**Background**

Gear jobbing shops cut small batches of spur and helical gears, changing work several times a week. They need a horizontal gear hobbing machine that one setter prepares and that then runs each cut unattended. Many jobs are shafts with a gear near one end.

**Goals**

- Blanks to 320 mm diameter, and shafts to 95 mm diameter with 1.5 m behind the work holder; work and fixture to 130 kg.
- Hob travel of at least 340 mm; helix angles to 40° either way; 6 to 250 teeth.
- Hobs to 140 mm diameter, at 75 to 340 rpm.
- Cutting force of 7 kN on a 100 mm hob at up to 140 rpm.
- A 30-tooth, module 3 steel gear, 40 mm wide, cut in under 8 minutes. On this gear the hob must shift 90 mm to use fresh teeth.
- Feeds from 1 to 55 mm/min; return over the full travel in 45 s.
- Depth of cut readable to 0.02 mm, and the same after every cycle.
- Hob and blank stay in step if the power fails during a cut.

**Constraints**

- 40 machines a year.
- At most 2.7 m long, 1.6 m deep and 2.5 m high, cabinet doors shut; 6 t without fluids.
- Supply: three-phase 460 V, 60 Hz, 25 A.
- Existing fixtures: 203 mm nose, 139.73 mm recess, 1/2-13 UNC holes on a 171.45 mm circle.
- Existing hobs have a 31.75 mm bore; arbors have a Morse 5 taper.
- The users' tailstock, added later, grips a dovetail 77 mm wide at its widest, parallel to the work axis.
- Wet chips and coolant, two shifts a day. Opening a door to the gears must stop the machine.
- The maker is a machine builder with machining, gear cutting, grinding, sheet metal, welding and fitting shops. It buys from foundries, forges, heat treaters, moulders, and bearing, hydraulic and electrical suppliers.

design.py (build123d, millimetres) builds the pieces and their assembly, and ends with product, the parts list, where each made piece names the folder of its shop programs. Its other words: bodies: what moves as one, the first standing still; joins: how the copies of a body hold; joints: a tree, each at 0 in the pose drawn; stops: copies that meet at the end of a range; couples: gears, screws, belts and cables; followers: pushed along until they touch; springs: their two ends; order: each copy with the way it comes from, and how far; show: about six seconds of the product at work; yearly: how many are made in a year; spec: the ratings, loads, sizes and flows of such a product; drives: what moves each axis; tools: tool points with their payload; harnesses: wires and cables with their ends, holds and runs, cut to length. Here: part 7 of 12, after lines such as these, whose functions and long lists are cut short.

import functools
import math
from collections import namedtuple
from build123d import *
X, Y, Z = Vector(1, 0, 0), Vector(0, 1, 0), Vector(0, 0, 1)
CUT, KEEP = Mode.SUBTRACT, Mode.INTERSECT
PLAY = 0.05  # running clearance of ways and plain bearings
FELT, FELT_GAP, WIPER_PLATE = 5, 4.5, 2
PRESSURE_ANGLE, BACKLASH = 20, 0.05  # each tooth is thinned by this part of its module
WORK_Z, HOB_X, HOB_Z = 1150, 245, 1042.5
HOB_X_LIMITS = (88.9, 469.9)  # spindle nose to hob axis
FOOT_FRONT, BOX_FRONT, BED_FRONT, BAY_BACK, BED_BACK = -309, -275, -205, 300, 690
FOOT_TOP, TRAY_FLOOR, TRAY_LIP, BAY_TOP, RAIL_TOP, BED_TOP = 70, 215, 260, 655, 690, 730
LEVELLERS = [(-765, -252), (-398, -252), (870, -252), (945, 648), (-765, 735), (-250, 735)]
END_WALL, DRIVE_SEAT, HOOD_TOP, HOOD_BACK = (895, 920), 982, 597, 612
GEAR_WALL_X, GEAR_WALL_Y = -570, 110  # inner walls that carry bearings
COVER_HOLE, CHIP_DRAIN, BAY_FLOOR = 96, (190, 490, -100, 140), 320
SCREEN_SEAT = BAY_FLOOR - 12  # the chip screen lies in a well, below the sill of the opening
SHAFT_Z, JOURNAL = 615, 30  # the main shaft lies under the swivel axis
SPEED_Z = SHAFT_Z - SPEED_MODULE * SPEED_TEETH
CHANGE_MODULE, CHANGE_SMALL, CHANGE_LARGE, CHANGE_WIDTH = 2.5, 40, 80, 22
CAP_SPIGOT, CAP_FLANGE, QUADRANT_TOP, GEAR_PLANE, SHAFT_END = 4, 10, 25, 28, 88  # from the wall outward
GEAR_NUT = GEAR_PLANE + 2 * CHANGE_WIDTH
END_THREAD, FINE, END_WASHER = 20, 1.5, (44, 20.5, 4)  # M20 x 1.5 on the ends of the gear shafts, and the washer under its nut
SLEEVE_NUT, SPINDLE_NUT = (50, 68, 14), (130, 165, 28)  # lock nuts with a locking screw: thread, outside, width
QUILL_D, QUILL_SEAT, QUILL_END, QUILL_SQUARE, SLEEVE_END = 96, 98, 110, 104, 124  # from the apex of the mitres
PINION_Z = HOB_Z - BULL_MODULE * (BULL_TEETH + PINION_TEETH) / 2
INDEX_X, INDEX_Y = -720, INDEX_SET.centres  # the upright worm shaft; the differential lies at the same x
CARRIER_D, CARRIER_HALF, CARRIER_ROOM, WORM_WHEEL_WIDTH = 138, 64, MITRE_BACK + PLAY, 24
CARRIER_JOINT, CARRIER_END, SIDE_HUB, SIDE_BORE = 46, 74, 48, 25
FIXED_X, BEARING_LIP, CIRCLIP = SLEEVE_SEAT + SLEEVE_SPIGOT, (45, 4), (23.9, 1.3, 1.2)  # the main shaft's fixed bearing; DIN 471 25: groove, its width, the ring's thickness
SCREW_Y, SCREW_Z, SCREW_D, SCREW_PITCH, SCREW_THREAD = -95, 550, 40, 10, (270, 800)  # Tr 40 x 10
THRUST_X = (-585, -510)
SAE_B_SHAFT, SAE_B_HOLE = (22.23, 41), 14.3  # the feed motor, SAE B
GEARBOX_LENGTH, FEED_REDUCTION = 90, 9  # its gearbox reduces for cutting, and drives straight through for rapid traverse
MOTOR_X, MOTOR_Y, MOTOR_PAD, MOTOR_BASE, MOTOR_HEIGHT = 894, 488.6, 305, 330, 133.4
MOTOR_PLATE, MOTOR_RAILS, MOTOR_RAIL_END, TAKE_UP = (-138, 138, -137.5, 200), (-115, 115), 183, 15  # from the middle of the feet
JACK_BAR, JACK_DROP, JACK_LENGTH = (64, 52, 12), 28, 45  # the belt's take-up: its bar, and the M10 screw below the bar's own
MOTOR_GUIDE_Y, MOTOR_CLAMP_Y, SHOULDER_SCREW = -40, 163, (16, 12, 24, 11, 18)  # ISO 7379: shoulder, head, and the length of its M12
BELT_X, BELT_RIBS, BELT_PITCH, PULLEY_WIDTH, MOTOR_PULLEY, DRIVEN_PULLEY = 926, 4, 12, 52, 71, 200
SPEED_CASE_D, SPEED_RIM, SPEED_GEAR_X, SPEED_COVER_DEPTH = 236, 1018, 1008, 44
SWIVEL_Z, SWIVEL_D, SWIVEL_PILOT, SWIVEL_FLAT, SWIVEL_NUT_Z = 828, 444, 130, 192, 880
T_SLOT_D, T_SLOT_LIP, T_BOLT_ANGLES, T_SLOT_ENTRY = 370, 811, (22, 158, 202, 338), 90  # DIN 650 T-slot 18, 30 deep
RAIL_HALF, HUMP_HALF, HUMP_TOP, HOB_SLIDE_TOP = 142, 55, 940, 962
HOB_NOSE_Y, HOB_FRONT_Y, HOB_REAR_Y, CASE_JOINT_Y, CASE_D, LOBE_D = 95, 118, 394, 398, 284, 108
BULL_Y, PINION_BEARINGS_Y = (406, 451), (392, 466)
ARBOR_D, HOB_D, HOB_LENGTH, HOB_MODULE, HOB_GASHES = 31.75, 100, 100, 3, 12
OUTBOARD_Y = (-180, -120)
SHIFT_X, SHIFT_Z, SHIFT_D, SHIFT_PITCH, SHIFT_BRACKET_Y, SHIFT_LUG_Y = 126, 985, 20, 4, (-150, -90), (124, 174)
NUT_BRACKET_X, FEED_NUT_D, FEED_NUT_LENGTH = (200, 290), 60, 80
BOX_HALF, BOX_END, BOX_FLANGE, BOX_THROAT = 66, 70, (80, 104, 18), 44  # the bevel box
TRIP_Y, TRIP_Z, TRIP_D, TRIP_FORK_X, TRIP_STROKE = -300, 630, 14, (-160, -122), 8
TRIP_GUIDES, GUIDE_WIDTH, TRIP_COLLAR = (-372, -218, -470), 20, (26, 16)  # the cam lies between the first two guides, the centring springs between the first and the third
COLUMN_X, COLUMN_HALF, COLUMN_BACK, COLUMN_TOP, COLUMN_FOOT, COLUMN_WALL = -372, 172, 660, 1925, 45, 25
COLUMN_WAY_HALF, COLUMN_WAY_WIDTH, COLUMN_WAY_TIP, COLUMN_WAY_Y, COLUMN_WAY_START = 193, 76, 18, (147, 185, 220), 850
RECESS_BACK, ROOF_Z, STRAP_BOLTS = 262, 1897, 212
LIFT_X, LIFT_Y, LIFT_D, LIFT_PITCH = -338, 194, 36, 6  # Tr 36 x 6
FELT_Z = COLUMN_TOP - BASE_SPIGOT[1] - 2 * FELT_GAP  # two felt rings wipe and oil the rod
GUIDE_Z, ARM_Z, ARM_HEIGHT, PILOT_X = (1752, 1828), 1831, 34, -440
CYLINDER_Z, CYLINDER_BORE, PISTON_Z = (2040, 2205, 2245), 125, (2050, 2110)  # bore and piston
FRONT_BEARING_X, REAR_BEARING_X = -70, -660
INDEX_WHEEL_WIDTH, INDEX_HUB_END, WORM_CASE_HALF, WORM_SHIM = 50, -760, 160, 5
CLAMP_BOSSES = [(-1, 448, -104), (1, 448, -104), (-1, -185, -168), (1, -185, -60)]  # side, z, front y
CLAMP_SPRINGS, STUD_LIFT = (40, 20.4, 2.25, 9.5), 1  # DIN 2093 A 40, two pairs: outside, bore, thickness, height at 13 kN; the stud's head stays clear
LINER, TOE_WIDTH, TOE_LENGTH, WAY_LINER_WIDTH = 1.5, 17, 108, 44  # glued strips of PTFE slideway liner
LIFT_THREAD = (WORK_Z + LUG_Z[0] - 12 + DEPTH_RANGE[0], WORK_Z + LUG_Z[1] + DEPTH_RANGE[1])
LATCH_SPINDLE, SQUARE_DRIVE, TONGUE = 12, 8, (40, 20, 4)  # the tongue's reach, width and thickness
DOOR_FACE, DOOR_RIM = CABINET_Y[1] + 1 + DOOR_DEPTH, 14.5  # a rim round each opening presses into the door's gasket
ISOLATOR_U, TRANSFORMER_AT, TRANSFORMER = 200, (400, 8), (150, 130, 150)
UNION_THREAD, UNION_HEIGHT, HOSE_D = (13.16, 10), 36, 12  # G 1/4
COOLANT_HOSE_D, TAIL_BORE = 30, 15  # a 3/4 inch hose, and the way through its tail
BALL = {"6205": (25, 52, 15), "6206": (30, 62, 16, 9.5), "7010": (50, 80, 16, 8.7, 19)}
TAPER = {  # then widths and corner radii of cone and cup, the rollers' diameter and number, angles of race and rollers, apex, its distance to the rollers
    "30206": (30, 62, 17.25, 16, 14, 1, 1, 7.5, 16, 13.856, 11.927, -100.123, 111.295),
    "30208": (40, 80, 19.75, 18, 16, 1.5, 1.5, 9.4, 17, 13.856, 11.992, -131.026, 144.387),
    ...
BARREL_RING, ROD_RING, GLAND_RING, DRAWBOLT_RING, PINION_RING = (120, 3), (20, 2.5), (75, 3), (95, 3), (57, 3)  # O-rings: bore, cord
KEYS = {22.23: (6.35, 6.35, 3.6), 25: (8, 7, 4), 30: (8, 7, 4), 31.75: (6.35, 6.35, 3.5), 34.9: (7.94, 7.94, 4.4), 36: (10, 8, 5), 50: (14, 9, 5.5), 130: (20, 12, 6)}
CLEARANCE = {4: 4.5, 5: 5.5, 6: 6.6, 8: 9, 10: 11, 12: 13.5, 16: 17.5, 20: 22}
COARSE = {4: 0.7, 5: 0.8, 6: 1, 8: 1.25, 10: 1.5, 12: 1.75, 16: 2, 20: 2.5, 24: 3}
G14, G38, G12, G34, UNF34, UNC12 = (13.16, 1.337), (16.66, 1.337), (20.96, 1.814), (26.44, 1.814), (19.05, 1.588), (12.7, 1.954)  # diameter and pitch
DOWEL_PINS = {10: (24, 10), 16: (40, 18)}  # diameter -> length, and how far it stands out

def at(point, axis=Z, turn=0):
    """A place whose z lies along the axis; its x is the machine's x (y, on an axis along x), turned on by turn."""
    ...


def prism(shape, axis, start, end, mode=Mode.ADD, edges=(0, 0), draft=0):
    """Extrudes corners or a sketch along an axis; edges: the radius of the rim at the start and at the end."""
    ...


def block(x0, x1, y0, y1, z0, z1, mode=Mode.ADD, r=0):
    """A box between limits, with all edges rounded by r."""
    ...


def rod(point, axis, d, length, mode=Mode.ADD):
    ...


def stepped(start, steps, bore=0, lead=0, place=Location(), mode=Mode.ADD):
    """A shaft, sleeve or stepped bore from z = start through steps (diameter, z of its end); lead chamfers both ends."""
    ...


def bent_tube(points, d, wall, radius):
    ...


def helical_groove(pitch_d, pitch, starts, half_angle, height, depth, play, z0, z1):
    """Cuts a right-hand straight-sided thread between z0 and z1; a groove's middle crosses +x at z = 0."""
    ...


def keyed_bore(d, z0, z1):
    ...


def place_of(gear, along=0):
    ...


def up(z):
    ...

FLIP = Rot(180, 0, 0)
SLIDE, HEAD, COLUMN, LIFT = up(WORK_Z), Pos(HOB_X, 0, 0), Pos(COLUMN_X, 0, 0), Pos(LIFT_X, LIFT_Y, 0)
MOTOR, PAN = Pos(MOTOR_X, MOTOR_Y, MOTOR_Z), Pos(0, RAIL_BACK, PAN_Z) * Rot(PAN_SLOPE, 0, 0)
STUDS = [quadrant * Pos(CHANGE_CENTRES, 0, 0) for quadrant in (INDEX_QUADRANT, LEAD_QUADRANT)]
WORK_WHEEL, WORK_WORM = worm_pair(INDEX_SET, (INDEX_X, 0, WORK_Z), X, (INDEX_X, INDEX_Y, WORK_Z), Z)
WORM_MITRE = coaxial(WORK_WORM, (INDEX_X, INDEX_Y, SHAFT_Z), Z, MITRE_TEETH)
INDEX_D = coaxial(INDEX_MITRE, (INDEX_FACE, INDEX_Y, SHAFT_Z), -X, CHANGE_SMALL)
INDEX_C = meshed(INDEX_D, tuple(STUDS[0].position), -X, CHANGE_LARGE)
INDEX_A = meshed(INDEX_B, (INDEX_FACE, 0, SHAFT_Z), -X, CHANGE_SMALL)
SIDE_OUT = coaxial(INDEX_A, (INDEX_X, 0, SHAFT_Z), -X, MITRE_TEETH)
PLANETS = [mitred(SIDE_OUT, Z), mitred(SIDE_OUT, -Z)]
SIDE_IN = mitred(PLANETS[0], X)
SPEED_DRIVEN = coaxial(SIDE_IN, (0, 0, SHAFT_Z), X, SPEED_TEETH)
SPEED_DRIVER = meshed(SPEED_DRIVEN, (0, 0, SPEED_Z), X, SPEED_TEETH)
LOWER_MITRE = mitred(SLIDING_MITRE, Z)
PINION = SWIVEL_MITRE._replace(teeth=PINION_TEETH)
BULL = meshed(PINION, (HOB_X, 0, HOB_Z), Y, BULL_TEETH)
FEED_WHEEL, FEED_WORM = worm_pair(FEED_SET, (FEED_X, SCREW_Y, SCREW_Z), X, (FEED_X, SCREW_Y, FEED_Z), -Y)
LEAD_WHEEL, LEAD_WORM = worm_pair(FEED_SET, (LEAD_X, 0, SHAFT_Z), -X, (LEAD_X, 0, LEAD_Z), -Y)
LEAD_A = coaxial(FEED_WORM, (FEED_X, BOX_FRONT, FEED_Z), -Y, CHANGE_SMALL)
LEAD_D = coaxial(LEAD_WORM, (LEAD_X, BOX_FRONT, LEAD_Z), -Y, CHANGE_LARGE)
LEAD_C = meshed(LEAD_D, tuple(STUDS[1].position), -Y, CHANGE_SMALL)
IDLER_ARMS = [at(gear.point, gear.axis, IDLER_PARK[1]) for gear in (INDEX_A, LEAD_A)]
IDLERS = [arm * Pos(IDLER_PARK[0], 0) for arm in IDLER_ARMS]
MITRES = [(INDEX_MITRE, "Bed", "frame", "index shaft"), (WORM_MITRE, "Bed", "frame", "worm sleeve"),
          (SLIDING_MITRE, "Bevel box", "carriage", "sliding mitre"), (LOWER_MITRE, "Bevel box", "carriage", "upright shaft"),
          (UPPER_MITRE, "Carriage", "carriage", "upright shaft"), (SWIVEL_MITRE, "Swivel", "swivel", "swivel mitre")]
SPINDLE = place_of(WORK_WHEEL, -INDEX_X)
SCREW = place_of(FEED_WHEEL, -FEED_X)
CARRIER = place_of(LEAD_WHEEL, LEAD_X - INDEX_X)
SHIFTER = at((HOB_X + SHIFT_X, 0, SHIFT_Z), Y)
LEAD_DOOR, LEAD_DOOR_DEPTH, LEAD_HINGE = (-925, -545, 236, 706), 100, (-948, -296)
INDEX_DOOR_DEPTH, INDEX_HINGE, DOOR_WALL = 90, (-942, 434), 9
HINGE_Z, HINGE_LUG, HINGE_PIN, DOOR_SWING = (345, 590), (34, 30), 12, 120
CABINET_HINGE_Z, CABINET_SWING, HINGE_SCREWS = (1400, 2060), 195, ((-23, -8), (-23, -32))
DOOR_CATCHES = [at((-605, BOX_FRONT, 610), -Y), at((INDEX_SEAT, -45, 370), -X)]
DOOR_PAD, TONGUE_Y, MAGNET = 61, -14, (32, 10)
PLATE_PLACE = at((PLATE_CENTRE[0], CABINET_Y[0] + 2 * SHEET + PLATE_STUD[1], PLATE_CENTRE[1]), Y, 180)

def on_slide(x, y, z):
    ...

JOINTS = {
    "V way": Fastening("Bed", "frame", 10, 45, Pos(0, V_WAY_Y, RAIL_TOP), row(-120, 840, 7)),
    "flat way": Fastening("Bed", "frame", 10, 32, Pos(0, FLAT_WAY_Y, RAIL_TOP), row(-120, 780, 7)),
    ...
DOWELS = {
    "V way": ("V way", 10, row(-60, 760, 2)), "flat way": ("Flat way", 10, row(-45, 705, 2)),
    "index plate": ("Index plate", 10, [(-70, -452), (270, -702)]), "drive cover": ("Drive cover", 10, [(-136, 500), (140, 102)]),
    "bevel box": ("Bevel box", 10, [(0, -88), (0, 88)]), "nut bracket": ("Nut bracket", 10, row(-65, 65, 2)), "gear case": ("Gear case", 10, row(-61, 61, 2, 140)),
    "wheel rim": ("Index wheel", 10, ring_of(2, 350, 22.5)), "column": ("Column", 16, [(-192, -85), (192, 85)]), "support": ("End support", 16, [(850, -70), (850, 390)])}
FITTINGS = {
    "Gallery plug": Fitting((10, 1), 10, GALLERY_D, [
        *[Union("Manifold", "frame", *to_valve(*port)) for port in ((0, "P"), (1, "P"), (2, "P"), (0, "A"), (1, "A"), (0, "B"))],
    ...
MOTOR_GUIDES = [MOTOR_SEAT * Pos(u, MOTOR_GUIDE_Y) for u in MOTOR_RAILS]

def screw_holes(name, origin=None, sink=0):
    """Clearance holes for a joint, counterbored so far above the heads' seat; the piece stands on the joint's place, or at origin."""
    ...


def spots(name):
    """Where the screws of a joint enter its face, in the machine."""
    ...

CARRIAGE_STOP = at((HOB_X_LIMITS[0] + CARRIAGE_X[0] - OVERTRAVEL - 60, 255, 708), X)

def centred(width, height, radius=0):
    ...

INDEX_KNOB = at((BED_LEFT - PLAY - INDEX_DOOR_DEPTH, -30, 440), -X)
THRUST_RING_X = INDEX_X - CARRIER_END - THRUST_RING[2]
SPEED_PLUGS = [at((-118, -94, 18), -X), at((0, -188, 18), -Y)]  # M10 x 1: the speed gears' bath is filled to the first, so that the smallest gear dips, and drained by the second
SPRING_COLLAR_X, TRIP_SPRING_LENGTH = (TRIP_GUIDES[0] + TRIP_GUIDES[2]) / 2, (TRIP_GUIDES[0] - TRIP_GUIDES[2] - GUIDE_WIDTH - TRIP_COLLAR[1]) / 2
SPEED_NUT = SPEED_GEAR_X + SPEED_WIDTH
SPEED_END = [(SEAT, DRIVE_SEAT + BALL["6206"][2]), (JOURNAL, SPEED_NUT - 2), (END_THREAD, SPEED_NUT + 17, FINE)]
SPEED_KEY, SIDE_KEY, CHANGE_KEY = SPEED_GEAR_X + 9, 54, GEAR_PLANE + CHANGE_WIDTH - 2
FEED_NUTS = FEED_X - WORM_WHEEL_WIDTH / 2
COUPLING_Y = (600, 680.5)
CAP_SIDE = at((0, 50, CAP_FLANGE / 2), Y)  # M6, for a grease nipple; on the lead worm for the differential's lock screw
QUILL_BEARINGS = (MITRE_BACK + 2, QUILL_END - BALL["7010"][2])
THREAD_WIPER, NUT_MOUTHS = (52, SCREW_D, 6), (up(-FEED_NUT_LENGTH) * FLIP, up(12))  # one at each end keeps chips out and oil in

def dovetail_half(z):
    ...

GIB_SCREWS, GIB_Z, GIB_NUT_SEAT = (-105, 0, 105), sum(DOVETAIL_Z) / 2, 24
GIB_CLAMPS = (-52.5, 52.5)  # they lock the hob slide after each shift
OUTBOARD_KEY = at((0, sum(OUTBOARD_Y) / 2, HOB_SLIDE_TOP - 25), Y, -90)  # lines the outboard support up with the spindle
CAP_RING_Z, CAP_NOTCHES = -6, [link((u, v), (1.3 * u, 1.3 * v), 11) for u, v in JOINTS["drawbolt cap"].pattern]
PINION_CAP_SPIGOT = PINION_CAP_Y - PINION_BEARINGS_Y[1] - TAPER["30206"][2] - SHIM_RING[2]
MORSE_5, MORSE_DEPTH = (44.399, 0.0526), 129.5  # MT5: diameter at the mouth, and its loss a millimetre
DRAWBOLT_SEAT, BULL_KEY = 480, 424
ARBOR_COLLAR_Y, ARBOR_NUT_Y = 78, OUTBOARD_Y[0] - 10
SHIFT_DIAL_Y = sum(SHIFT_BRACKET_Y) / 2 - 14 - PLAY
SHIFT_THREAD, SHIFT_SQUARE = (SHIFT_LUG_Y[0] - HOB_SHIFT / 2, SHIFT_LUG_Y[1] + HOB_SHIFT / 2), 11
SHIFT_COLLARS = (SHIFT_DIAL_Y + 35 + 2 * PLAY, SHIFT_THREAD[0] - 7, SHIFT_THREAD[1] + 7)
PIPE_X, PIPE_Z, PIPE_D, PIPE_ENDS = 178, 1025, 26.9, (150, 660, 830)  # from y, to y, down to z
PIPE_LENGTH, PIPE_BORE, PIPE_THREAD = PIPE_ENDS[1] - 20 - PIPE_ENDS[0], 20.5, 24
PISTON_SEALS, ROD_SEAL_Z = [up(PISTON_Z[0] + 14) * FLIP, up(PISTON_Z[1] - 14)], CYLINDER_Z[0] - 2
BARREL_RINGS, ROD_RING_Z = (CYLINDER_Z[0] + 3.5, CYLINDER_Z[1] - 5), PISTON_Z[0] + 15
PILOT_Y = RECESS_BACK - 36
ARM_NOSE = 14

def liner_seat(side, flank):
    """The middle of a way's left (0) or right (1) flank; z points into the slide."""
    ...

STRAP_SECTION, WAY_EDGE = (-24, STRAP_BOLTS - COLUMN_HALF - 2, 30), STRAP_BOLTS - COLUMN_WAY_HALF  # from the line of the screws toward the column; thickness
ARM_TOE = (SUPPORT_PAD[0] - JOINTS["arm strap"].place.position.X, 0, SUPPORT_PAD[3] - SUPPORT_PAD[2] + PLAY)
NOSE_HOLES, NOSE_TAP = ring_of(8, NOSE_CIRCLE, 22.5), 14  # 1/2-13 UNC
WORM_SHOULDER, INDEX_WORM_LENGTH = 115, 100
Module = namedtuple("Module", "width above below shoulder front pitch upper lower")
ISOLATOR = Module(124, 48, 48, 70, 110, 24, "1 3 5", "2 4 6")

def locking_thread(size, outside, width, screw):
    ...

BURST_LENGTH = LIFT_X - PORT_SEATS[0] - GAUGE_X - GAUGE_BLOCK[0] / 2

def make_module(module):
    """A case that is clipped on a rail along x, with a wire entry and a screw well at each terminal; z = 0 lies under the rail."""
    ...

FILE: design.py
def make_isolator():
    """Three fuses under lids, and the shaft to the handle in the door."""
    with BuildPart() as isolator:
        add(make_module(ISOLATOR))
        for x in (-46, -22, 34):
            block(x - 10, x + 10, -26, 26, ISOLATOR.front - 4, ISOLATOR.front + 12, r=3)
        rod((0, 0, ISOLATOR.front), Z, 20, 16)
        prism(centred(SQUARE_DRIVE, SQUARE_DRIVE), "z", ISOLATOR.front, DOOR_FACE - PLATE_PLACE.position.Y - 4)
    return isolator.part


TRANSFORMER_ROWS = Module(60, TRANSFORMER[1] / 2, TRANSFORMER[1] / 2, 44, 44, 14, "H1 H2", "X1 X2 PE")


def make_transformer():
    (width, length, height), rows = TRANSFORMER, TRANSFORMER_ROWS
    with BuildPart() as transformer:
        prism(centred(width, length, 4), "z", 0, 3)
        block(-width / 2, width / 2, -36, 36, 3, height)
        block(-50, 50, -60, 60, 40, height - 25, r=14)
        block(-rows.width / 2, rows.width / 2, -rows.below, rows.above, 3, rows.shoulder)
        screw_holes("transformer")
    return transformer.part


def make_hinge_half(pin):
    """Half of a lift-off hinge. The pin half stands under z = 0, with its foot toward -y; the other is welded to the door."""
    with BuildPart() as half:
        if pin:
            stepped(-40, [(13, 0), (8, 28)])
            block(-3, 3, -22, 0, -40, 0)
            block(-7, 7, -30, -16, -40, 0)
            for y, z in HINGE_SCREWS:
                rod((-7, y, z), X, CLEARANCE[5], 14, CUT)
        else:
            stepped(PLAY, [(13, 40)])
            block(-7, 7, -3, 3, PLAY, 40)
            rod((0, 0, 0), Z, 8.1, 30, CUT)
    return half.part


def make_pipe_elbow():
    """Elbow with the hose's tail; the pipe comes along -y."""
    drop = PIPE_Z - PIPE_ENDS[2]
    with BuildPart() as elbow:
        Sphere(23)
        stepped(0, [(40, 30), (45, 40)], place=at((0, 0, 0), -Y))
        stepped(0, [(39, 30), (45, 40), (PIPE_D, 70), (36, 120), (COOLANT_HOSE_D + 2, drop)], place=at((0, 0, 0), -Z))
        stepped(-8, [(21, 20), (G34[0], 40)], place=at((0, 0, 0), -Y), mode=CUT)
        stepped(0, [(19, 70), (TAIL_BORE, drop)], place=at((0, 0, 0), -Z), mode=CUT)
    return elbow.part


def make_nozzle():
    """Cock and jointed hose that lead the coolant over the hob; from the front end of the pipe."""
    with BuildPart() as nozzle:
        stepped(-20, [(40, 36)], place=at((0, 0, 0), -Y), lead=3)
        add(bent_tube([(0, -18, 10), (-8, -18, 75), (-75, -40, 172), (-150, -85, 176), (-182, -105, 160)], 22, 4, 45))
        rod((0, -18, 0), X, 14, 36)
        block(30, 38, -26, -10, -8, 55, r=2)
        rod((0, 20, 0), -Y, G34[0], 20, CUT)
        rod((0, 0, 0), -Y, 20, 28, CUT)
        rod((0, -18, 0), Z, 12, 24, CUT)
    return nozzle.part


def make_hob():
    """Single start, right hand, with straight gashes."""
    half, pitch_d = HOB_LENGTH / 2, HOB_D - 2.5 * HOB_MODULE
    with BuildPart() as hob:
        Cylinder(HOB_D / 2, HOB_LENGTH - 10, rotation=(0, 0, 45))
        Cylinder(27, HOB_LENGTH)
        keyed_bore(ARBOR_D, -half, half)
        helical_groove(pitch_d, math.pi * HOB_MODULE, 1, PRESSURE_ANGLE, 1.25 * HOB_MODULE, 1.25 * HOB_MODULE, 0, 5 - half, half - 5)
        add([Rot(0, 0, 360 * k / HOB_GASHES - 5) * Solid.make_box(20, 9, HOB_LENGTH, Plane((HOB_D / 2 - 13, 0, -half))) for k in range(HOB_GASHES)], mode=CUT)
    return hob.part


# ---------------------------------------------------------------- parts list: what each piece is, and the body and place of each copy

PAINT, STEEL, GROUND, BRONZE = "#8e9593 paint", "steel", "ground steel", "bronze"
CABINET_PAINT, CREAM = "#89939b paint", "#bdbba3 paint"
PIECES, COPIES = {}, {}
HERE = Location()


def on(body, *places):
    return [(body, place) for place in places]


def screwed(*names):
    return [(JOINTS[name].body, JOINTS[name].place) for name in names]


def fitted(name):
    return [seat[1:3] for seat in FITTINGS[name].seats]


def fitting(name, title, grams, finish, material, length, more=()):
    bought(name, title, fitted(name) + list(more), grams, finish, material, threads=[thread(*FITTINGS[name].thread, 0, -length)])


def series(name, count):
    return [f"{name} {k}" for k in range(1, count + 1)]


def thread(d, pitch, start, end, male=True):
    start, end = ([0, 0, p] if isinstance(p, (int, float)) else list(p) for p in (start, end))
    return {"male": male, "d": d, "pitch": pitch, "from": start, "to": end}


def made(name, material, finish, copies, **more):
    PIECES[name], COPIES[name] = {"folder": name.lower().replace(" ", "_"), "material": material, "finish": finish, **more}, copies


def bought(name, title, copies, grams=None, finish=None, material=None, **more):
    words = {"bought": title, "grams": grams, "finish": finish, "material": material, **more}
    PIECES[name], COPIES[name] = {key: value for key, value in words.items() if value}, copies


def bearings(name, title, grams, seats):
    """seats: the body of the outer ring, the body of the inner ring, the place."""
    for k, part in enumerate(("outer", "inner")):
        bought(f"Bearing {name} {part}", title, [(seat[k], seat[2]) for seat in seats], grams and grams[k], GROUND, BEARING_STEEL)


def keys(d, length, seats):
    """seats: the body, and the place on the shaft's axis beside which the key lies."""
    width, height, depth = KEYS[d]
    name = f"Key {width}x{length}"
    bought(name, f"parallel key DIN6885 A {width} x {height} x {length}, steel C45", COPIES.get(name, []) + [(body, place * beside(d)) for body, place in seats], None, STEEL, C45)


def beside(d):
    return Pos(d / 2 - KEYS[d][2], 0) * Rot(0, 90, 0)


IRON, FINE_IRON, PLATE, SHEET_STEEL = "cast iron", "cast iron GJL-300", "mild steel S235", "steel DC01"
C45, ALLOY, CASE_STEEL, TIN_BRONZE = "steel C45", "alloy steel 42CrMo4", "case-hardening steel 16MnCr5", "bronze CuSn12"
NITRIDING_STEEL = "nitriding steel 31CrMoV9"  # splines and teeth that stay as they are cut
SLIDEWAY = "PTFE slideway liner"
BEARING_STEEL, FREE_STEEL, SEAL_RUBBER, NBR = "bearing steel 100Cr6", "free-cutting steel 11SMnPb30", "polyurethane 93 shore a", "rubber NBR"
SPEED_THREAD, GEAR_THREAD = [thread(END_THREAD, FINE, SPEED_NUT + 1, SPEED_END[-1][1])], [thread(END_THREAD, FINE, GEAR_NUT + 1, SHAFT_END)]

# bed and its covers
made("Bed", FINE_IRON, PAINT, on("frame", HERE), threads=[thread(36, 2, (x, y, 0), (x, y, FOOT_TOP), False) for x, y in LEVELLERS])
made("V way", ALLOY, GROUND, screwed("V way"))
made("Flat way", ALLOY, GROUND, screwed("flat way"))
made("Leveller", C45, PAINT, on("frame", *[Pos(x, y) for x, y in LEVELLERS]), threads=[thread(36, 2, 0, FOOT_TOP + 19)])
bought("Leveller nut", "thin nut DIN 439 M36x2", on("frame", *[Pos(x, y, FOOT_TOP) for x, y in LEVELLERS]), 220, PAINT, PLATE, threads=[thread(36, 2, 0, 18, False)])
fitting("Drain cock", "drain cock G3/4 with tee handle, shut", 310, "#4f7a5c paint", "brass C360", 14)
fitting("Drain plug", "screw plug G3/4", 130, PAINT, PLATE, 14)
fitting("Level glass", "oil sight glass G1/2", 40, "aluminium", "aluminium 6061-T6", 10)
fitting("Filler", "filler elbow G3/4 with breather cap", 260, "zinc steel", PLATE, 14)
fitting("Lead gland", "cable gland M16x1.5, brass, for 5 to 9", 25, "nickel", "brass C360", 6.5)
fitting("Gallery plug", "screw plug DIN908 M10x1, steel, hexagon socket 5", 7, "zinc steel", PLATE, 8,
        on("frame", *[JOINTS["speed cover"].place * plug for plug in SPEED_PLUGS]))
fitting("Grease nipple", "grease nipple DIN 71412 A M6x1", 3, "zinc steel", PLATE, 5.5, on("frame", *[JOINTS[name].place * CAP_SIDE for name in series("cap", 3)]))
DOWEL_COPIES = {}
for dowelled, (_, dowel_d, dowel_pattern) in DOWELS.items():
    (dowel_length, dowel_out), dowel_joint, earlier = DOWEL_PINS[dowel_d], JOINTS[dowelled], COPIES.get(f"Dowel {dowel_d}", [])
    DOWEL_COPIES[dowelled] = [f"Dowel {dowel_d}-{len(earlier) + k + 1}" for k in range(len(dowel_pattern))]
    bought(f"Dowel {dowel_d}", f"ISO2338 {dowel_d}x{dowel_length}", earlier + on(dowel_joint.body, *[dowel_joint.place * Pos(u, v, dowel_out - dowel_length) for u, v in dowel_pattern]))
made("Low gasket", NBR, "black rubber", screwed(*series("low cover", 7)))
made("Index gasket", NBR, "black rubber", screwed("index plate"))
made("Speed gasket", NBR, "black rubber", screwed("speed cover"))
made("Chip screen", "stainless steel 304", STEEL, on("frame", Pos(sum(CHIP_DRAIN[:2]) / 2, sum(CHIP_DRAIN[2:]) / 2, SCREEN_SEAT)))
made("Catch post", FREE_STEEL, "blackened steel", screwed(*series("catch", 2)))
bought("Catch magnet", "neodymium pot magnet 32 x 10 with counterbore, 80 N", on("frame", *[place * up(DOOR_PAD - MAGNET[1]) for place in DOOR_CATCHES]), 50, "nickel", PLATE)
bought("Door switch", "tongue interlock 31 x 96, front entry, 2 NC 1 NO, 240 V 3 A", screwed(*series("door switch", 2)), 110, "red plastic", "PA6-GF30")
bought("Door tongue", "flanged actuator tongue 16 x 3 for a door interlock", screwed(*series("tongue", 2)), 22, STEEL, "stainless steel 304")
made("Low cover", PLATE, PAINT, screwed(*series("low cover", 7)))
made("Bed plate", "aluminium 5052-H32", "#3a4030 paint", screwed("bed plate"))
made("Feed cover", IRON, PAINT, screwed("feed cover"))
made("Lead door", IRON, PAINT, on("lead door", HERE))
made("Index door", IRON, PAINT, on("index door", HERE), threads=[thread(10, 1.5, INDEX_KNOB.position, INDEX_KNOB.position + X * 9, False)])
made("Door knob", C45, STEEL, on("index door", INDEX_KNOB), threads=[thread(10, 1.5, -11, -2.5)])
bought("Hinge pin", "ISO2338 12x60", on("frame", *[Pos(*hinge, z - HINGE_LUG[1]) for hinge in (LEAD_HINGE, INDEX_HINGE) for z in HINGE_Z]))
bought("Stop pin", "ISO2338 16x60", on("frame", CARRIAGE_STOP))
made("Index plate", IRON, PAINT, on("frame", HERE))
made("Drive cover", IRON, PAINT, on("frame", HERE))
made("Speed cover", IRON, PAINT, screwed("speed cover"), threads=[thread(10, 1, tuple(plug.position), tuple((plug * up(-10)).position), False) for plug in SPEED_PLUGS])
made("Drip pan", SHEET_STEEL, PAINT, on("frame", HERE))
made("Stop bar", PLATE, STEEL, screwed("stop bar"))
made("Stop bar post", PLATE, PAINT, on("frame", *[at(spot, -Y) for spot in spots("stop bar")]))

# trip rod
TRIP = at((0, TRIP_Y, TRIP_Z), X, 180)
TRIP_DOGS = [HOB_X_LIMITS[0] + TRIP_FORK_X[0] - 11 - PLAY, HOB_X_LIMITS[1] + TRIP_FORK_X[1] + 11 + PLAY]  # set for the whole travel
TRIP_COLLAR_X, TRIP_CAM_X = 2, sum(TRIP_GUIDES[:2]) / 2
made("Trip guide", C45, STEEL, screwed(*series("trip guide", 3)))
made("Trip rod", C45, STEEL, on("trip rod", TRIP))
made("Trip cam", C45, "blackened steel", on("trip rod", TRIP * up(TRIP_CAM_X)))
made("Trip dog", C45, STEEL, on("trip rod", *[TRIP * up(x) for x in TRIP_DOGS]))

made("Trip collar", C45, STEEL, on("trip rod", TRIP * up(TRIP_COLLAR_X), TRIP * up(SPRING_COLLAR_X)))
made("Trip spring", "spring steel", STEEL, on("frame", TRIP * up(TRIP_GUIDES[2] + GUIDE_WIDTH / 2), TRIP * up(TRIP_GUIDES[0] - GUIDE_WIDTH / 2) * FLIP))
made("Trip fork", C45, PAINT, screwed("trip fork"))
LIMIT_SWITCH = "limit switch 31 wide, plunger, 1 NC 1 NO, 240 V 3 A, prewired"
bought("Limit switch", LIMIT_SWITCH, screwed(*series("limit switch", 2)), 90, "black plastic", "PA6-GF30")
bought("Switch plunger", LIMIT_SWITCH, [(name, JOINTS[name].place) for name in series("limit switch", 2)], 8, STEEL, "stainless steel")

# main drive
MOTOR_AXIS, MAIN_AXIS, SPEED_AXIS = at(MOTOR.position, X), place_of(SPEED_DRIVEN), place_of(SPEED_DRIVER)
MAIN_MOTOR = "three-phase foot motor NEMA 215T, 7.5 kW, 1750 rpm, 460 V"
made("Motor plate", PLATE, PAINT, screwed("motor plate"))
bought("Shoulder screw", "shoulder screw ISO7379 16 x 12, M12", on("frame", *MOTOR_GUIDES), 70, "blackened steel", ALLOY, threads=[thread(12, COARSE[12], 0, -SHOULDER_SCREW[4])])
made("Jack bar", PLATE, PAINT, screwed("jack bar"), threads=[thread(10, COARSE[10], (0, JACK_DROP, 0), (0, JACK_DROP, JACK_BAR[2]), False)])
JACK_SCREW = f"Screw M10x{JACK_LENGTH}"
bought(JACK_SCREW, f"ISO4762 M10x{JACK_LENGTH}", on("frame", JOINTS["jack bar"].place * Pos(0, JACK_DROP, JACK_LENGTH + MOTOR_RAIL_END - MOTOR_PLATE[3])))
bought("Main motor", MAIN_MOTOR, on("frame", MOTOR), 84000, PAINT, IRON)
bought("Main motor shaft", MAIN_MOTOR, on("motor", MOTOR_AXIS), 1100, STEEL, C45)
made("Motor pulley", C45, "blackened steel", on("motor", MOTOR_AXIS * up(BELT_X - MOTOR_X)))
made("Driven pulley", IRON, "blackened steel", on("speed shaft", SPEED_AXIS * up(BELT_X)))
bought("Belt", "banded V-belt 4 x XPZ 1412", on("frame", at((BELT_X, 0, SPEED_Z), X)), 480, "black rubber", "rubber")
made("Speed shaft", ALLOY, GROUND, on("speed shaft", SPEED_AXIS), threads=SPEED_THREAD)
made("Main shaft", ALLOY, GROUND, on("main shaft", MAIN_AXIS), threads=SPEED_THREAD)
made("Speed gear", ALLOY, STEEL, on("speed shaft", SPEED_AXIS * up(SPEED_GEAR_X)) + on("main shaft", MAIN_AXIS * up(SPEED_GEAR_X)))

# mitre units
QUILLS = ["Quill-1", "Top quill-1", "Quill-2", "Quill-3", "Quill-4", "Quill-5"]
made("Quill", C45, STEEL, [(body, at(gear.point, gear.axis)) for gear, _, body, _ in MITRES if gear is not WORM_MITRE])
made("Top quill", C45, STEEL, on("frame", at(WORM_MITRE.point)))
made("Mitre sleeve", NITRIDING_STEEL, STEEL, [(body, place_of(gear)) for gear, _, _, body in MITRES], threads=[thread(50, FINE, QUILL_END, SLEEVE_END)])
bearings("7010", "angular contact bearing 7010 2RS, sealed and greased, 50 x 80 x 16, 15 deg, P4", (117, 143), [
    (fixed, body, place) for gear, _, fixed, body in MITRES for place in (place_of(gear, QUILL_BEARINGS[0] + BALL["7010"][2]) * FLIP, place_of(gear, QUILL_BEARINGS[1]))])
SLEEVE_ENDS = [(body, place_of(gear, QUILL_END)) for gear, _, _, body in MITRES] + on("hob spindle", place_of(BULL, BULL_Y[1]))
SLEEVE_NUTS = ["Lock nut M50-1", "Lock nut M50-2", "Flinger nut-1", "Lock nut M50-3", "Lock nut M50-4", "Flinger nut-2", "Lock nut M50-5"]
NUT_THREADS = [thread(SLEEVE_NUT[0], FINE, 0, SLEEVE_NUT[2], False), locking_thread(*SLEEVE_NUT, 6)]
bought("Lock nut M50", "lock nut KMK10, M50x1.5, with locking screw", [end for end, nut in zip(SLEEVE_ENDS, SLEEVE_NUTS) if "M50" in nut], 150, STEEL, C45, threads=NUT_THREADS)
made("Flinger nut", C45, "blackened steel", [end for end, nut in zip(SLEEVE_ENDS, SLEEVE_NUTS) if "Flinger" in nut], threads=NUT_THREADS)
for wiper_name, (wiper_body, wiper_place) in zip(("Spline wiper", "Pinion wiper"), COPIES["Flinger nut"]):
    made(wiper_name, "felt", "grey felt", on(wiper_body, wiper_place * up(SLEEVE_NUT[2])))

# differential, feed and change gears
GEAR_ENDS = [("output shaft", INDEX_A), ("index shaft", INDEX_D), ("feed worm", LEAD_A), ("frame", LEAD_D)]
STUD_GEARS = [("index stud", INDEX_C), ("frame", LEAD_C)]
PLANES = (GEAR_PLANE, GEAR_PLANE + CHANGE_WIDTH)
OUTER_GEARS = {teeth: [(body, place_of(gear, PLANES[1])) for pair in zip(GEAR_ENDS[1::2], STUD_GEARS) for body, gear in pair if gear.teeth == teeth] for teeth in (CHANGE_SMALL, CHANGE_LARGE)}
FEED_MOTOR = (f"axial piston hydraulic gearmotor 8 cm3, 70 bar, 20 to 3600 rpm, with case drain and two-speed planetary gearbox {FEED_REDUCTION}:1 and 1:1, "
              "slip clutch 4.6 N m, shift solenoid 120 V 30 W with two inputs, SAE B")
made("Differential carrier", "ductile iron", STEEL, on("frame", CARRIER))
made("Carrier cover", "ductile iron", STEEL, screwed("carrier cover"))
made("Carrier wheel", TIN_BRONZE, BRONZE, on("frame", place_of(LEAD_WHEEL)))
made("Thrust ring", TIN_BRONZE, BRONZE, on("frame", at((THRUST_RING_X, 0, SHAFT_Z), X)))
made("Thrust sleeve", C45, STEEL, screwed("thrust sleeve"))
made("Side gear", CASE_STEEL, STEEL, on("main shaft", place_of(SIDE_IN)) + on("output shaft", place_of(SIDE_OUT)))
made("Planet", CASE_STEEL, STEEL, [(f"planet {k}", place_of(gear)) for k, gear in enumerate(PLANETS, 1)])
made("Planet bush", TIN_BRONZE, BRONZE, [(f"planet {k}", place_of(gear)) for k, gear in enumerate(PLANETS, 1)])
made("Planet pin", CASE_STEEL, GROUND, on("frame", Pos(INDEX_X, 0, SHAFT_Z)))
made("Output shaft", ALLOY, GROUND, on("output shaft", place_of(INDEX_A)), threads=GEAR_THREAD)
made("Index shaft", ALLOY, GROUND, on("index shaft", place_of(INDEX_D)), threads=GEAR_THREAD)
made("Feed worm", CASE_STEEL, GROUND, on("feed worm", place_of(LEAD_A)), threads=GEAR_THREAD)
made("Lead worm", CASE_STEEL, GROUND, on("frame", place_of(LEAD_D)), threads=GEAR_THREAD)
made("Feed wheel", TIN_BRONZE, BRONZE, on("feed screw", place_of(FEED_WHEEL)))
made("Feed screw", ALLOY, GROUND, on("feed screw", SCREW), threads=[thread(SCREW_D, SCREW_PITCH, *SCREW_THREAD), thread(END_THREAD, FINE, FEED_NUTS - 27, FEED_NUTS - 1)])
made("Screw bush", TIN_BRONZE, BRONZE, on("frame", SCREW * up(END_WALL[0])))
made("Coupling", C45, STEEL, on("feed worm", place_of(LEAD_A, BOX_FRONT - COUPLING_Y[1])))
bought("Feed motor", FEED_MOTOR, screwed("feed motor"), 15000, PAINT, IRON)
bought("Feed motor shaft", FEED_MOTOR, on("feed worm", place_of(LEAD_A, BOX_FRONT - BED_BACK)), 380, STEEL, ALLOY)
made("Bearing cap", C45, STEEL, screwed(*series("cap", 4)))
bought("Lock screw", "ISO4026 M6x30", on("frame", JOINTS["cap 4"].place * CAP_SIDE))
made("Gear spacer", C45, STEEL, [(body, place_of(gear, -CAP_SPIGOT)) for body, gear in GEAR_ENDS])
made("Gear collar", C45, STEEL, [(body, place_of(gear, PLANES[k % 2])) for k, (body, gear) in enumerate(GEAR_ENDS, 1)] + on("frame", *[idler * up(PLANES[1]) for idler in IDLERS]))
made("Small change gear", ALLOY, STEEL, [(body, place_of(gear, PLANES[0])) for body, gear in GEAR_ENDS[::2]] + OUTER_GEARS[CHANGE_SMALL]
     + on("frame", *[idler * up(PLANES[0]) for idler in IDLERS]))
made("Large change gear", ALLOY, STEEL, OUTER_GEARS[CHANGE_LARGE] + [(body, place_of(gear, PLANES[0])) for body, gear in STUD_GEARS])
made("Quadrant", PLATE, "blackened steel", screwed(*series("quadrant", 2)))
made("Idler arm", PLATE, "blackened steel", on("frame", *IDLER_ARMS))
made("Stud bolt", C45, STEEL, on("frame", *STUDS, *IDLERS), threads=[thread(16, 2, SHAFT_END - 22, SHAFT_END)])
made("Stud bush", C45, GROUND, on("frame", *STUDS, *IDLERS))
made("Stud sleeve", TIN_BRONZE, BRONZE, [(body, place_of(gear)) for body, gear in STUD_GEARS] + on("frame", *IDLERS))
made("Stud washer", C45, STEEL, on("frame", *[stud * up(GEAR_NUT + 0.1) for stud in STUDS + IDLERS]))
bought("Stud nut", "ISO4035 M16", on("frame", *[stud * up(GEAR_NUT + 4.1) for stud in STUDS + IDLERS]))
made("Shaft washer", C45, STEEL, [(body, place_of(gear, GEAR_NUT)) for body, gear in GEAR_ENDS] + on("speed shaft", SPEED_AXIS * up(SPEED_NUT))
     + on("main shaft", MAIN_AXIS * up(SPEED_NUT)) + on("feed screw", place_of(FEED_WHEEL, -WORM_WHEEL_WIDTH / 2) * FLIP))
FIRST_NUTS = [(body, place * up(END_WASHER[2])) for body, place in COPIES["Shaft washer"]] + on("piston", LIFT * up(PISTON_Z[1]))
bought("Shaft nut", "ISO4035 M20x1.5", FIRST_NUTS + [(body, place * up(10)) for body, place in FIRST_NUTS[-2:]])
keys(JOURNAL, 40, [(body, place_of(gear, CHANGE_KEY)) for body, gear in GEAR_ENDS])
keys(JOURNAL, 25, on("speed shaft", SPEED_AXIS * up(SPEED_KEY)) + on("main shaft", MAIN_AXIS * up(SPEED_KEY)))
keys(SIDE_BORE, 25, on("main shaft", place_of(SIDE_IN, SIDE_KEY)) + on("output shaft", place_of(SIDE_OUT, SIDE_KEY)))
keys(JOURNAL, 25, on("feed screw", place_of(FEED_WHEEL, 6)))
bought("Coupling key", "square key 1/4 x 1/4 x 1 in", on("feed worm", place_of(LEAD_A, BOX_FRONT - COUPLING_Y[0] - 19) * beside(SAE_B_SHAFT[0])), 8, STEEL, C45)
keys(36, 40, on("speed shaft", SPEED_AXIS * up(BELT_X + PULLEY_WIDTH / 2)))
bearings("6205", "BEARING 6205", None, [("frame", "main shaft", MAIN_AXIS * up(FIXED_X))])
bought("Circlip", "retaining ring DIN 471 25 x 1.2", on("main shaft", MAIN_AXIS * up(FIXED_X - CIRCLIP[2])), 1.9, "blackened steel", "spring steel", flexible=True)
bearings("6206", "deep groove ball bearing 6206 2RS, sealed and greased, 30 x 62 x 16", (130, 70), [
    ("frame", "main shaft", MAIN_AXIS * up(DRIVE_SEAT)), *[("frame", "speed shaft", SPEED_AXIS * up(x)) for x in (END_WALL[1] - 18, DRIVE_SEAT)],
    ("frame", "output shaft", place_of(INDEX_A, -80)), *[("frame", body, place_of(gear, -CAP_SPIGOT - BALL["6206"][2])) for body, gear in GEAR_ENDS[:2]]])
SMALL_TAPER = TAPER["30206"][2]
bearings("30206", "taper roller bearing 30206, 30 x 62 x 17.25", (76, 154), [
    *[("frame", body, place) for body, gear in GEAR_ENDS[2:] for place in (place_of(gear, BOX_FRONT - GEAR_WALL_Y - SMALL_TAPER), place_of(gear, -CAP_SPIGOT) * FLIP)],
    ("frame", "feed screw", SCREW * up(THRUST_X[1] - SMALL_TAPER)), ("frame", "feed screw", SCREW * up(THRUST_X[0] + SMALL_TAPER) * FLIP),
    ("hob slide", "pinion shaft", place_of(PINION, PINION_BEARINGS_Y[1] + SMALL_TAPER) * FLIP)])

# carriage and hob head
HOB_SPINDLE = place_of(BULL)
T_BOLTS = [HEAD * Rot(0, 0, angle) * Pos(T_SLOT_D / 2, 0) for angle in T_BOLT_ANGLES]
made("Carriage", FINE_IRON, PAINT, on("carriage", HEAD))
made("Carriage strap", IRON, PAINT, screwed(*series("strap", 2)))
made("Front way cover", PLATE, "#a5a899 paint", screwed("way cover 1", "way cover 2"))
made("Rear way cover", PLATE, PAINT, screwed("way cover 3", "way cover 4"))
made("Bevel box", IRON, PAINT, on("carriage", HEAD))
made("Spline collar", TIN_BRONZE, BRONZE, on("spline collar", place_of(SIDE_IN, HOB_X + BOX_END - INDEX_X)))
made("Upright shaft", ALLOY, GROUND, on("upright shaft", place_of(LOWER_MITRE, (PINION_Z - SHAFT_Z) / 2)))
made("Nut bracket", "ductile iron", PAINT, screwed("nut bracket"))
made("Feed nut", TIN_BRONZE, BRONZE, screwed("feed nut"), threads=[thread(SCREW_D, SCREW_PITCH, THREAD_WIPER[2] - FEED_NUT_LENGTH, 12 - THREAD_WIPER[2], False)])
bought("Thread wiper", "thread wiper ring for Tr 40 x 10, 52 x 6, polyurethane", on("carriage", *[JOINTS["feed nut"].place * mouth * FLIP for mouth in NUT_MOUTHS]), 7, "blue", SEAL_RUBBER)
made("Oil block", PLATE, PAINT, screwed("oil block"))
made("Carriage tube", PLATE, PAINT, on("carriage", HEAD))
made("Tube clip", PLATE, PAINT, screwed("tube clip"))
made("Oil inlet", PLATE, PAINT, screwed("oil inlet"))
bought("Inlet ring", "ORING 8x2", on("carriage", JOINTS["oil inlet"].place * up(0.8)), material=NBR)
for wiper_name, wiper_seats in (("V wiper", ("wiper 1", "wiper 2")), ("Flat wiper", ("wiper 3", "wiper 4")), ("Shaft wiper", ("shaft wiper",))):
    made(wiper_name, "felt", "grey felt", screwed(*wiper_seats))
    made(f"{wiper_name} plate", SHEET_STEEL, "zinc steel", screwed(*wiper_seats))
bought("T bolt", "T-slot bolt M16 x 18 x 90, long square neck", on("swivel", *[place * up(T_SLOT_LIP) for place in T_BOLTS]), 190, "blackened steel", ALLOY, threads=[thread(16, 2, 35, 90)])
bought("Swivel nut", "ISO4032 M16", on("swivel", *[place * up(SWIVEL_NUT_Z) for place in T_BOLTS]))
made("Swivel", FINE_IRON, "#8c8f84 paint", on("swivel", HEAD))
made("Swivel cap", C45, STEEL, screwed("swivel cap"))
made("Vernier", C45, STEEL, screwed("vernier"))
made("Gib", IRON, GROUND, on("swivel", HEAD))
bought("Gib screw", "ISO4026 M10x50", on("swivel", *[HEAD * at((-dovetail_half(GIB_Z) - 54.5, y, GIB_Z), -X) for y in GIB_SCREWS]))
bought("Screw M10x60", "ISO4762 M10x60", on("swivel", *[HEAD * at((-dovetail_half(GIB_Z) - 64.5, y, GIB_Z), -X) for y in GIB_CLAMPS]))  # clamp the gib
bought("Gib nut", "ISO4035 M10", on("swivel", *[HEAD * at((-RAIL_HALF, y, GIB_Z), -X) for y in GIB_SCREWS]))
made("Shift bracket", C45, "blackened steel", screwed("shift bracket"))
made("Shift screw", C45, STEEL, on("shift screw", SHIFTER), threads=[thread(SHIFT_D, SHIFT_PITCH, *SHIFT_THREAD)])
made("Shift dial", C45, STEEL, on("shift screw", SHIFTER * up(SHIFT_DIAL_Y) * FLIP))
made("Shift collar", C45, "blackened steel", on("shift screw", *[SHIFTER * up(y) for y in SHIFT_COLLARS]))
made("Hob slide", FINE_IRON, PAINT, on("hob slide", HEAD), threads=[thread(SHIFT_D, SHIFT_PITCH, *[(SHIFT_X, y, SHIFT_Z) for y in SHIFT_LUG_Y], False)])
made("Gear case", IRON, PAINT, on("hob slide", HEAD))
made("Case gasket", NBR, "black rubber", screwed("gear case"))
made("Drawbolt cap", "aluminium 6061-T6", PAINT, screwed("drawbolt cap"))
made("Pinion cap", C45, PAINT, screwed("pinion cap"))
for cap_name, cap_ring in (("Drawbolt", DRAWBOLT_RING), ("Pinion", PINION_RING)):
    bought(f"{cap_name} ring", "ORING {}x{}".format(*cap_ring), on("hob slide", JOINTS[f"{cap_name.lower()} cap"].place * up(CAP_RING_Z)), material=NBR)
bought("Shim ring", "shim ring DIN988 50 x 62 x 1", on("frame", *[JOINTS[f"cap {k}"].place * up(-CAP_SPIGOT) for k in range(1, 5)])
       + on("hob slide", JOINTS["pinion cap"].place * up(-PINION_CAP_SPIGOT) * FLIP), 8, STEEL, "spring steel")
made("Hob nose cap", C45, "blackened steel", screwed("hob nose cap"))
made("Outboard", IRON, PAINT, screwed("outboard"))
made("Outboard bush", TIN_BRONZE, BRONZE, on("hob slide", at((HOB_X, sum(OUTBOARD_Y) / 2, HOB_Z), -Y)))
made("Pinion shaft", NITRIDING_STEEL, GROUND, on("pinion shaft", place_of(PINION)))
made("Hob spindle", CASE_STEEL, GROUND, on("hob spindle", HOB_SPINDLE), threads=[thread(50, FINE, BULL_Y[1], DRAWBOLT_SEAT)])
made("Bull gear", ALLOY, STEEL, on("hob spindle", HOB_SPINDLE))
DRAW_THREAD = (HOB_NOSE_Y + MORSE_DEPTH - 30, HOB_NOSE_Y + MORSE_DEPTH)
made("Arbor", ALLOY, GROUND, on("hob spindle", HOB_SPINDLE), threads=[thread(30, FINE, ARBOR_NUT_Y - 26, ARBOR_NUT_Y), thread(20, 2.5, DRAW_THREAD[0] - 6, DRAW_THREAD[1], False)])
made("Drawbolt", ALLOY, "blackened steel", on("hob spindle", HOB_SPINDLE), threads=[thread(20, 2.5, DRAW_THREAD[0], DRAW_THREAD[1] + 15)])
made("Arbor spacer", ALLOY, GROUND, on("hob spindle", HOB_SPINDLE * up(HOB_LENGTH / 2)))
made("Arbor sleeve", ALLOY, GROUND, on("hob spindle", HOB_SPINDLE * up(ARBOR_NUT_Y)))
made("Arbor nut", ALLOY, STEEL, on("hob spindle", HOB_SPINDLE * up(ARBOR_NUT_Y) * FLIP), threads=[thread(30, 1.5, 0, 24, False)])
bought("Hob", "gear hob module 3, 100 x 100, bore 31.75, single start", on("hob spindle", HOB_SPINDLE), 3700, GROUND, "high-speed steel M2")
bought("Hob key", "square key 1/4 x 1/4 x 3 1/2 in", on("hob spindle", HOB_SPINDLE * beside(ARBOR_D)), 28, STEEL, C45)
keys(50, 45, on("hob spindle", HOB_SPINDLE * up(BULL_KEY)) + on("hob slide", HEAD * OUTBOARD_KEY))
bearings("30212", "taper roller bearing 30212, 60 x 110 x 23.75", (290, 590), [("hob slide", "hob spindle", HOB_SPINDLE * up(HOB_FRONT_Y + TAPER["30212"][2]) * FLIP)])
bearings("30210", "taper roller bearing 30210, 50 x 90 x 21.75", (178, 362), [("hob slide", "hob spindle", HOB_SPINDLE * up(HOB_REAR_Y - TAPER["30210"][2]))])
WORM_SEAT = WORM_SHOULDER + TAPER["30208"][2]
bearings("30208", "taper roller bearing 30208, 40 x 80 x 19.75", (139, 281), [("hob slide", "pinion shaft", place_of(PINION, PINION_BEARINGS_Y[0] - TAPER["30208"][2])),
         ("work slide", "index worm", place_of(WORK_WORM, WORM_SEAT) * FLIP), ("work slide", "index worm", place_of(WORK_WORM, -WORM_SEAT))])
made("Pipe clamp", PLATE, PAINT, screwed("pipe clamp"))
made("Coolant pipe", PLATE, "blackened steel", on("hob slide", HEAD * at((PIPE_X, PIPE_ENDS[0], PIPE_Z), Y)),
     threads=[thread(*G34, z, z + PIPE_THREAD) for z in (0, PIPE_LENGTH - PIPE_THREAD)])
bought("Pipe elbow", "malleable elbow 3/4 with hose tail", on("hob slide", HEAD * Pos(PIPE_X, PIPE_ENDS[1], PIPE_Z)), 650, "zinc steel", IRON,
       threads=[thread(*G34, (0, -40, 0), (0, -20, 0), False)])
bought("Nozzle", "coolant cock 3/4 with jointed nozzle", on("hob slide", HEAD * Pos(PIPE_X, PIPE_ENDS[0], PIPE_Z)), 600, "zinc steel", PLATE,
       threads=[thread(*G34, (0, 20, 0), (0, 0, 0), False)])

# column, lift and end support
LIFT_COLLAR = LIFT * up(LIFT_THREAD[1] + 13) * Rot(0, 0, -90)
made("Column", FINE_IRON, PAINT, on("frame", COLUMN))
made("Column plate", "aluminium 5052-H32", "aluminium", screwed("column plate"))
made("End support", FINE_IRON, PAINT, on("frame", HERE))
made("Rod felt", "felt", "grey felt", on("frame", LIFT * up(FELT_Z), LIFT * up(FELT_Z + 2 * FELT_GAP - FELT)))
made("Cylinder base", "ductile iron", PAINT, on("frame", LIFT))
bought("Barrel ring", "ORING {}x{}".format(*BARREL_RING), on("frame", *[LIFT * up(z) for z in BARREL_RINGS]), material=NBR)
bought("Rod ring", "ORING {}x{}".format(*ROD_RING), on("piston", LIFT * up(ROD_RING_Z)), material=NBR)
made("Cylinder barrel", "structural steel S355", PAINT, on("frame", LIFT))
made("Cylinder cap", C45, PAINT, on("frame", LIFT))
made("Piston", "ductile iron", GROUND, on("piston", LIFT))
bought("Piston seal", "hydraulic piston seal 110 x 125 x 10, polyurethane u-cup", on("piston", *[LIFT * place for place in PISTON_SEALS]), 28, "blue", SEAL_RUBBER)
bought("Rod seal", "hydraulic rod seal 36 x 46 x 7, polyurethane u-cup, 400 bar", on("frame", LIFT * up(ROD_SEAL_Z)), 4.33, "blue", SEAL_RUBBER)
made("Lift screw", ALLOY, GROUND, on("piston", LIFT),
     threads=[thread(LIFT_D, LIFT_PITCH, *LIFT_THREAD), thread(30, FINE, LIFT_THREAD[0] - 12, LIFT_THREAD[0] - 3), thread(END_THREAD, FINE, PISTON_Z[1], PISTON_Z[1] + 24)])
made("Lift collar", C45, "blackened steel", on("piston", LIFT_COLLAR))
bought("Lock nut M30", "lock nut KM6, M30x1.5", on("piston", LIFT * up(LIFT_THREAD[0] - 7)), 43, STEEL, C45, threads=[thread(30, 1.5, 0, 7, False)])
made("Stop arm", C45, PAINT, on("piston", LIFT * up(ARM_Z)))
made("Guide block", IRON, PAINT, screwed("guide block"))
PILOT_VALVE = "stem-operated hydraulic pilot valve, 70 bar"
bought("Pilot valve", PILOT_VALVE, screwed("pilot valve"), 2500, PAINT, IRON)
bought("Pilot stem", PILOT_VALVE, on("piston", Pos(PILOT_X, PILOT_Y, ARM_Z)), 120, GROUND, C45, threads=[thread(8, COARSE[8], ARM_NOSE - 3, ARM_NOSE + 9)])
bought("Stem nut", "ISO4032 M8", on("piston", Pos(PILOT_X, PILOT_Y, ARM_Z + ARM_NOSE)))
made("Gauge block", PLATE, PAINT, screwed("gauge block"))
fitting("Gauge", "pressure gauge 63 mm, 0 to 60 bar, G1/4", 200, "chrome", "stainless steel 304", 12)
made("Lift tube", PLATE, PAINT, on("frame", HERE))
made("Lower tube", PLATE, PAINT, on("frame", HERE))
fitting("Tube union", "cutting-ring male stud union 10 L, G1/4", 50, "zinc steel", PLATE, UNION_THREAD[1])
fitting("Tube bulkhead", "cutting-ring union 10 L, G1/4, with inner hose tail", 75, "zinc steel", PLATE, UNION_THREAD[1])
bought("Burst valve", "line burst valve G1/4 in a swivel adapter, shuts at 30 L/min", fitted("Burst valve")[:1], 110, "zinc steel", PLATE,
       threads=[thread(*G14, 0, -UNION_THREAD[1]), thread(*G14, BURST_LENGTH, BURST_LENGTH + UNION_THREAD[1])])

# work slide
STUD_SEATS = [on_slide(COLUMN_X + side * STRAP_BOLTS, y - STUD_LIFT, z) for side, z, y in CLAMP_BOSSES]
STUD_THREADS = [[thread(20, 2.5, y - STUD_LIFT - COLUMN_WAY_Y[2] - 28, y - COLUMN_WAY_Y[2] + 12)] for _, _, y in CLAMP_BOSSES]
made("Work slide", FINE_IRON, PAINT, on("work slide", SLIDE))
made("Slide wiper", "felt", "grey felt", screwed(*series("slide wiper", 4)))
made("Slide wiper plate", SHEET_STEEL, "zinc steel", screwed(*series("slide wiper", 4)))
made("Slide strap", IRON, PAINT, screwed(*series("slide strap", 2)))
made("Clamp shoe", "ductile iron", PAINT, on("work slide", *[SLIDE * at((COLUMN_X + side * STRAP_BOLTS, COLUMN_WAY_Y[2], z), Y, 90 + 90 * side) for side, z, _ in CLAMP_BOSSES]),
     threads=[thread(20, COARSE[20], LINER, STRAP_SECTION[2], False)])
bought("Clamp springs", "disc spring pack, 4 x DIN2093 A 40 x 20.4 x 2.25, two pairs face to face", on("work slide", *[seat * FLIP for seat in STUD_SEATS]), 66, "blackened steel", "spring steel")
bought("Arm springs", "disc spring pack, 4 x DIN2093 A 31.5 x 16.3 x 1.75, two pairs face to face",
       on("work slide", *[JOINTS["arm strap"].place * Pos(u, v, JOINTS["arm strap"].grip) * FLIP for u, v in JOINTS["arm strap"].pattern]), 31, "blackened steel", "spring steel")
made("Upper stud", C45, PAINT, on("work slide", *STUD_SEATS[:2]), threads=STUD_THREADS[0])
made("Long stud", C45, PAINT, on("work slide", STUD_SEATS[2]), threads=STUD_THREADS[2])
made("Short stud", C45, PAINT, on("work slide", STUD_SEATS[3]), threads=STUD_THREADS[3])
made("Arm strap", IRON, PAINT, screwed("arm strap"))
made("Way liner", SLIDEWAY, "#4f8a80 plastic", on("work slide", *[liner_seat(side, flank) for side in (-1, 1) for flank in (0, 1)]))
made("Toe liner", SLIDEWAY, "#4f8a80 plastic", [(body, place * Pos(STRAP_SECTION[1] - TOE_WIDTH, 0)) for body, place in COPIES["Clamp shoe"]]
     + on("work slide", JOINTS["arm strap"].place * Pos(ARM_TOE)))

made("Work spindle", CASE_STEEL, GROUND, on("work spindle", SPINDLE),
     threads=[thread(130, 2, INDEX_HUB_END - 24, INDEX_HUB_END), *[thread(*UNC12, (*spot, 0), (*spot, -NOSE_TAP), False) for spot in NOSE_HOLES]])
made("Nose cap", IRON, PAINT, screwed("nose cap"))
made("Drum cover", IRON, PAINT, screwed("drum cover"))
made("Drum gasket", NBR, "black rubber", screwed("drum cover"))
made("Setting ring", C45, GROUND, on("work spindle", SPINDLE * up(REAR_BEARING_X + TAPER["32026"][2])))
made("Index hub", FINE_IRON, STEEL, on("work spindle", SPINDLE))
made("Index wheel", "bronze CuAl10", BRONZE, on("work spindle", place_of(WORK_WHEEL)))
